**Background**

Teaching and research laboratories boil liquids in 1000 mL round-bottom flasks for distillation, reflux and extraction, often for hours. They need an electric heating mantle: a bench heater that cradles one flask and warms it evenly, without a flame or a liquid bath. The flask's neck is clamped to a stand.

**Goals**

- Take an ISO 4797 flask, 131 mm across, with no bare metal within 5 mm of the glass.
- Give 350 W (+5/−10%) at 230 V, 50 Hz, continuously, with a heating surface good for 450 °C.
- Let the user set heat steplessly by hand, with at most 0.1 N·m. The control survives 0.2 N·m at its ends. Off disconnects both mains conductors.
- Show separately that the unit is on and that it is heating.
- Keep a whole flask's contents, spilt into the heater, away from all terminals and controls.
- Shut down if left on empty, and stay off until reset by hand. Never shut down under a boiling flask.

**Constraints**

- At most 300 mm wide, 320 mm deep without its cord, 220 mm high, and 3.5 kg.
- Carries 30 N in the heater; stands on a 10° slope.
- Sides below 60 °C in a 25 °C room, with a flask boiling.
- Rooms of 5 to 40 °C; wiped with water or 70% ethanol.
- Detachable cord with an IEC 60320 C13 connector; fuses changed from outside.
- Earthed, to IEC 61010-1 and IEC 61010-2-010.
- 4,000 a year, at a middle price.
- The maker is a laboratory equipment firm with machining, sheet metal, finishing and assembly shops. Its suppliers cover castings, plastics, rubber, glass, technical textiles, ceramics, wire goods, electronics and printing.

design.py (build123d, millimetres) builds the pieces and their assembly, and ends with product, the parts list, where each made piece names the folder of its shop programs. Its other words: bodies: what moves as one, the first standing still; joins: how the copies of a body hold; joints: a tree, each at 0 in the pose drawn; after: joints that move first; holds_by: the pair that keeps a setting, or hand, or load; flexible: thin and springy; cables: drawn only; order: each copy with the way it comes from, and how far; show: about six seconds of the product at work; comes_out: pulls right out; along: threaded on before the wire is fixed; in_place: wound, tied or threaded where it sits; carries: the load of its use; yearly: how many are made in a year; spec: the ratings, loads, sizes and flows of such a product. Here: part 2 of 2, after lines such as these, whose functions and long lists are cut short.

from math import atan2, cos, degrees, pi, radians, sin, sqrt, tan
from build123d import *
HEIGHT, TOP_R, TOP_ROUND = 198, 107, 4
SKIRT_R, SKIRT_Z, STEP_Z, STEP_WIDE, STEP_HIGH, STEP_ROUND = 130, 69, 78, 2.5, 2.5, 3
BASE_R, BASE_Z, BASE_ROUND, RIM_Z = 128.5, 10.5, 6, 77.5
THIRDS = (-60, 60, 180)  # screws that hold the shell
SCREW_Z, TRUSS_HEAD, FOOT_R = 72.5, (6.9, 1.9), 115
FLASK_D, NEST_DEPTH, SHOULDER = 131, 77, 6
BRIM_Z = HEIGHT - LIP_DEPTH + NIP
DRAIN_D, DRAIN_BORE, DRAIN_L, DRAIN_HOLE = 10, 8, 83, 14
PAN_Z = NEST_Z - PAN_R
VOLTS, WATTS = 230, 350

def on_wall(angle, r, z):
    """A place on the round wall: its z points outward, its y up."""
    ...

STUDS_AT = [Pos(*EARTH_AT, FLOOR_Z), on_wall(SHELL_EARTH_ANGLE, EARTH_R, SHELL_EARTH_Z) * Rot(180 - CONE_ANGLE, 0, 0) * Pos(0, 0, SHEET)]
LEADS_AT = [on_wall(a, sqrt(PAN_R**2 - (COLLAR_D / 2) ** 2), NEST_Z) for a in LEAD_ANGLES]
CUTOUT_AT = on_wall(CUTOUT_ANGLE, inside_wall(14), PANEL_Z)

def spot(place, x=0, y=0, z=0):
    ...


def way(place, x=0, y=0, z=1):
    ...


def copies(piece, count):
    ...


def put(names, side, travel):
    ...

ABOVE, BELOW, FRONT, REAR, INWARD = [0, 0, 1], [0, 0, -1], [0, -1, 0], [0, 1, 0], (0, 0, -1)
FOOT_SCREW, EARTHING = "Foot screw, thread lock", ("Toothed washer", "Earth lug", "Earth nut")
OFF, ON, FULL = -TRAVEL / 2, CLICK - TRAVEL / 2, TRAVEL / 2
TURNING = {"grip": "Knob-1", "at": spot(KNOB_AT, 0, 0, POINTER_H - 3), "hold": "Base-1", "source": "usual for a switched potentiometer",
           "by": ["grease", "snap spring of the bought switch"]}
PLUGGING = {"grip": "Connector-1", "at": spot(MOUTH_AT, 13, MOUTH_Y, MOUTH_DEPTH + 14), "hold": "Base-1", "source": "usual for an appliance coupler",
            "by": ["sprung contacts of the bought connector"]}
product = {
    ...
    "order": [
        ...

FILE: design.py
        {"group": "cord", "steps": [{"put": ["Element-1"]}, {"put": ["Element sleeve-1"], "along": "Element-1"}]},
        # The cord is wound onto the nest while that lies on its former, and is stitched down turn by turn
        {"group": "heater", "steps": [
            {"put": ["Nest-1"]}, {"put": ["@cord"], "in_place": "wound"}, put("Nest ring-1", ABOVE, 10),
            put("Cut-out bulb-1", BELOW, 80), put("Insulation-1", BELOW, 90)]},
        {"group": "pan", "steps": [
            {"put": ["Support-1"]}, put("Drain-1", BELOW, 10),
            *(put(name, way(place, *INWARD), 15) for name, place in zip(copies("Lead bush", 2), LEADS_AT))]},
        # The shell lies on its top while it is filled and wired, beside the base
        {"group": "cover", "steps": [
            {"put": ["Shell-1"]}, put(copies("Support stud", 4), BELOW, 130), put("Earth stud-2", way(STUDS_AT[1]), 20),
            put(copies("Spacer", 4), BELOW, 130), put("@heater", BELOW, 130), put("@pan", BELOW, 130),
            put(copies("Toothed washer", 8)[4:], BELOW, 130), put(copies("Support nut", 4), BELOW, 130),
            *(put(f"{name}-{k}", way(STUDS_AT[1]), 13) for k in (3, 4) for name in EARTHING)]},
        # The cut-out's bulb is threaded through pan, bush and blanket before it is sewn on, so its head goes into the base last
        put("Cut-out-1", way(CUTOUT_AT, *INWARD), 20),
        put("Cut-out nut-1", way(CUTOUT_AT), 15),
        put("@cover", ABOVE, 80),
        *(put(name, way(on_wall(a, 0, 0)), 15) for name, a in zip(copies("Shell screw", 3), THIRDS)),
        {"group": "knob", "steps": [{"put": ["Knob insert-1"]}, put("Knob-1", FRONT, 30)]},
        put("@knob", FRONT, 25),
        put("Set screw-1", BELOW, 15),
        put(["Connector-1", "Mains plug-1"], REAR, 30),
    ],
    "show": [
        {"move": {"heat": OFF}, "seconds": 1.2},
        {"move": {"heat": ON}, "seconds": 0.6},
        {"light": True, "seconds": 0.7},
        {"move": {"heat": FULL}, "seconds": 2.5},
        {"move": {"heat": 0}, "seconds": 1},
    ],
    "carries": [{"on": ["Nest-1"], "newtons": 30}],
    "spec": {
        "size": [2 * SKIRT_R, None, HEIGHT], "grams": 3000, "volts": VOLTS, "watts": WATTS,
        "hot": {"Element-1": 530, "Element sleeve-1": 500, "Nest-1": 450},  # with a flask, at most; the nest's E-glass bears 550 for good
        "celsius": [5, 40], "range_c": [5, 450], "meets": ["water", "ethanol"],
        "wetted": ["Nest-1", "Element sleeve-1", "Insulation-1", "Support-1", "Drain-1"],  # by spills only
        "flows": [{"of": "water", "in": [0, 0, PAN_Z - 2], "out": [0, 0, PAN_Z - DRAIN_L + 2], "bore": 6}],
        "mates": [["Nest-1", "flask 1000"], ["Inlet-1", "C14"]],
        "loads": [{"joint": "heat", "newton_metres": 0.2}],
        "acts": [
            {"act": "lift", "mate": "bench", "grip": "Base-1", "at": spot(Rot(0, 0, 45), 0, -FOOT_R, BASE_Z), "by": ["weight"],
             "curve": [[0, 0], [1, 29], [100, 29]], "source": "worked"},
            {"act": "plug in", "joint": "unplug", "from": 40, "to": 0, **PLUGGING, "curve": [[40, 0.4], [15, 0.4], [13, 12], [10, 30], [7, 22], [1, 22], [0, 40]]},
            {"act": "seat flask", "mate": "round flask 1000 mL", "grip": "Nest-1", "at": [0, 0, BRIM_Z - NEST_DEPTH], "hold": "Base-1",
             "by": ["weight of the half-filled flask", "soft knit"], "curve": [[0, -8], [NEST_DEPTH - 2, -8], [NEST_DEPTH, 0]], "source": "worked"},
            {"act": "knob detent", "joint": "heat", "from": OFF, "to": ON, **TURNING, "curve": [[OFF, 12], [OFF + 18, 55], [OFF + 22, 5], [ON, 12]]},
            {"act": "set heat", "joint": "heat", "from": ON, "to": FULL, **TURNING, "by": ["grease", "end stop of the bought potentiometer"],
             "curve": [[ON, 15], [ON + 5, 12], [FULL - 1, 12], [FULL, 60]]},
            {"act": "turn knob off", "joint": "heat", "from": FULL, "to": OFF, **TURNING, "curve": [[FULL, 12], [ON, 12], [ON - 18, 55], [ON - 22, 5], [OFF, 12]]},
            {"act": "take flask out", "mate": "round flask 1000 mL", "grip": "Nest-1", "at": [0, 0, BRIM_Z - NEST_DEPTH], "hold": "Base-1",
             "by": ["weight of the half-filled flask"], "curve": [[0, 0], [2, 8], [HEIGHT - BRIM_Z + NEST_DEPTH, 8]], "source": "worked"},
            {"act": "unplug", "joint": "unplug", "from": 0, "to": 40, **PLUGGING, "curve": [[0, 0], [0.5, 28], [2, 22], [11, 20], [13, 8], [15, 0.4], [40, 0.4]]},
        ],
    },
}
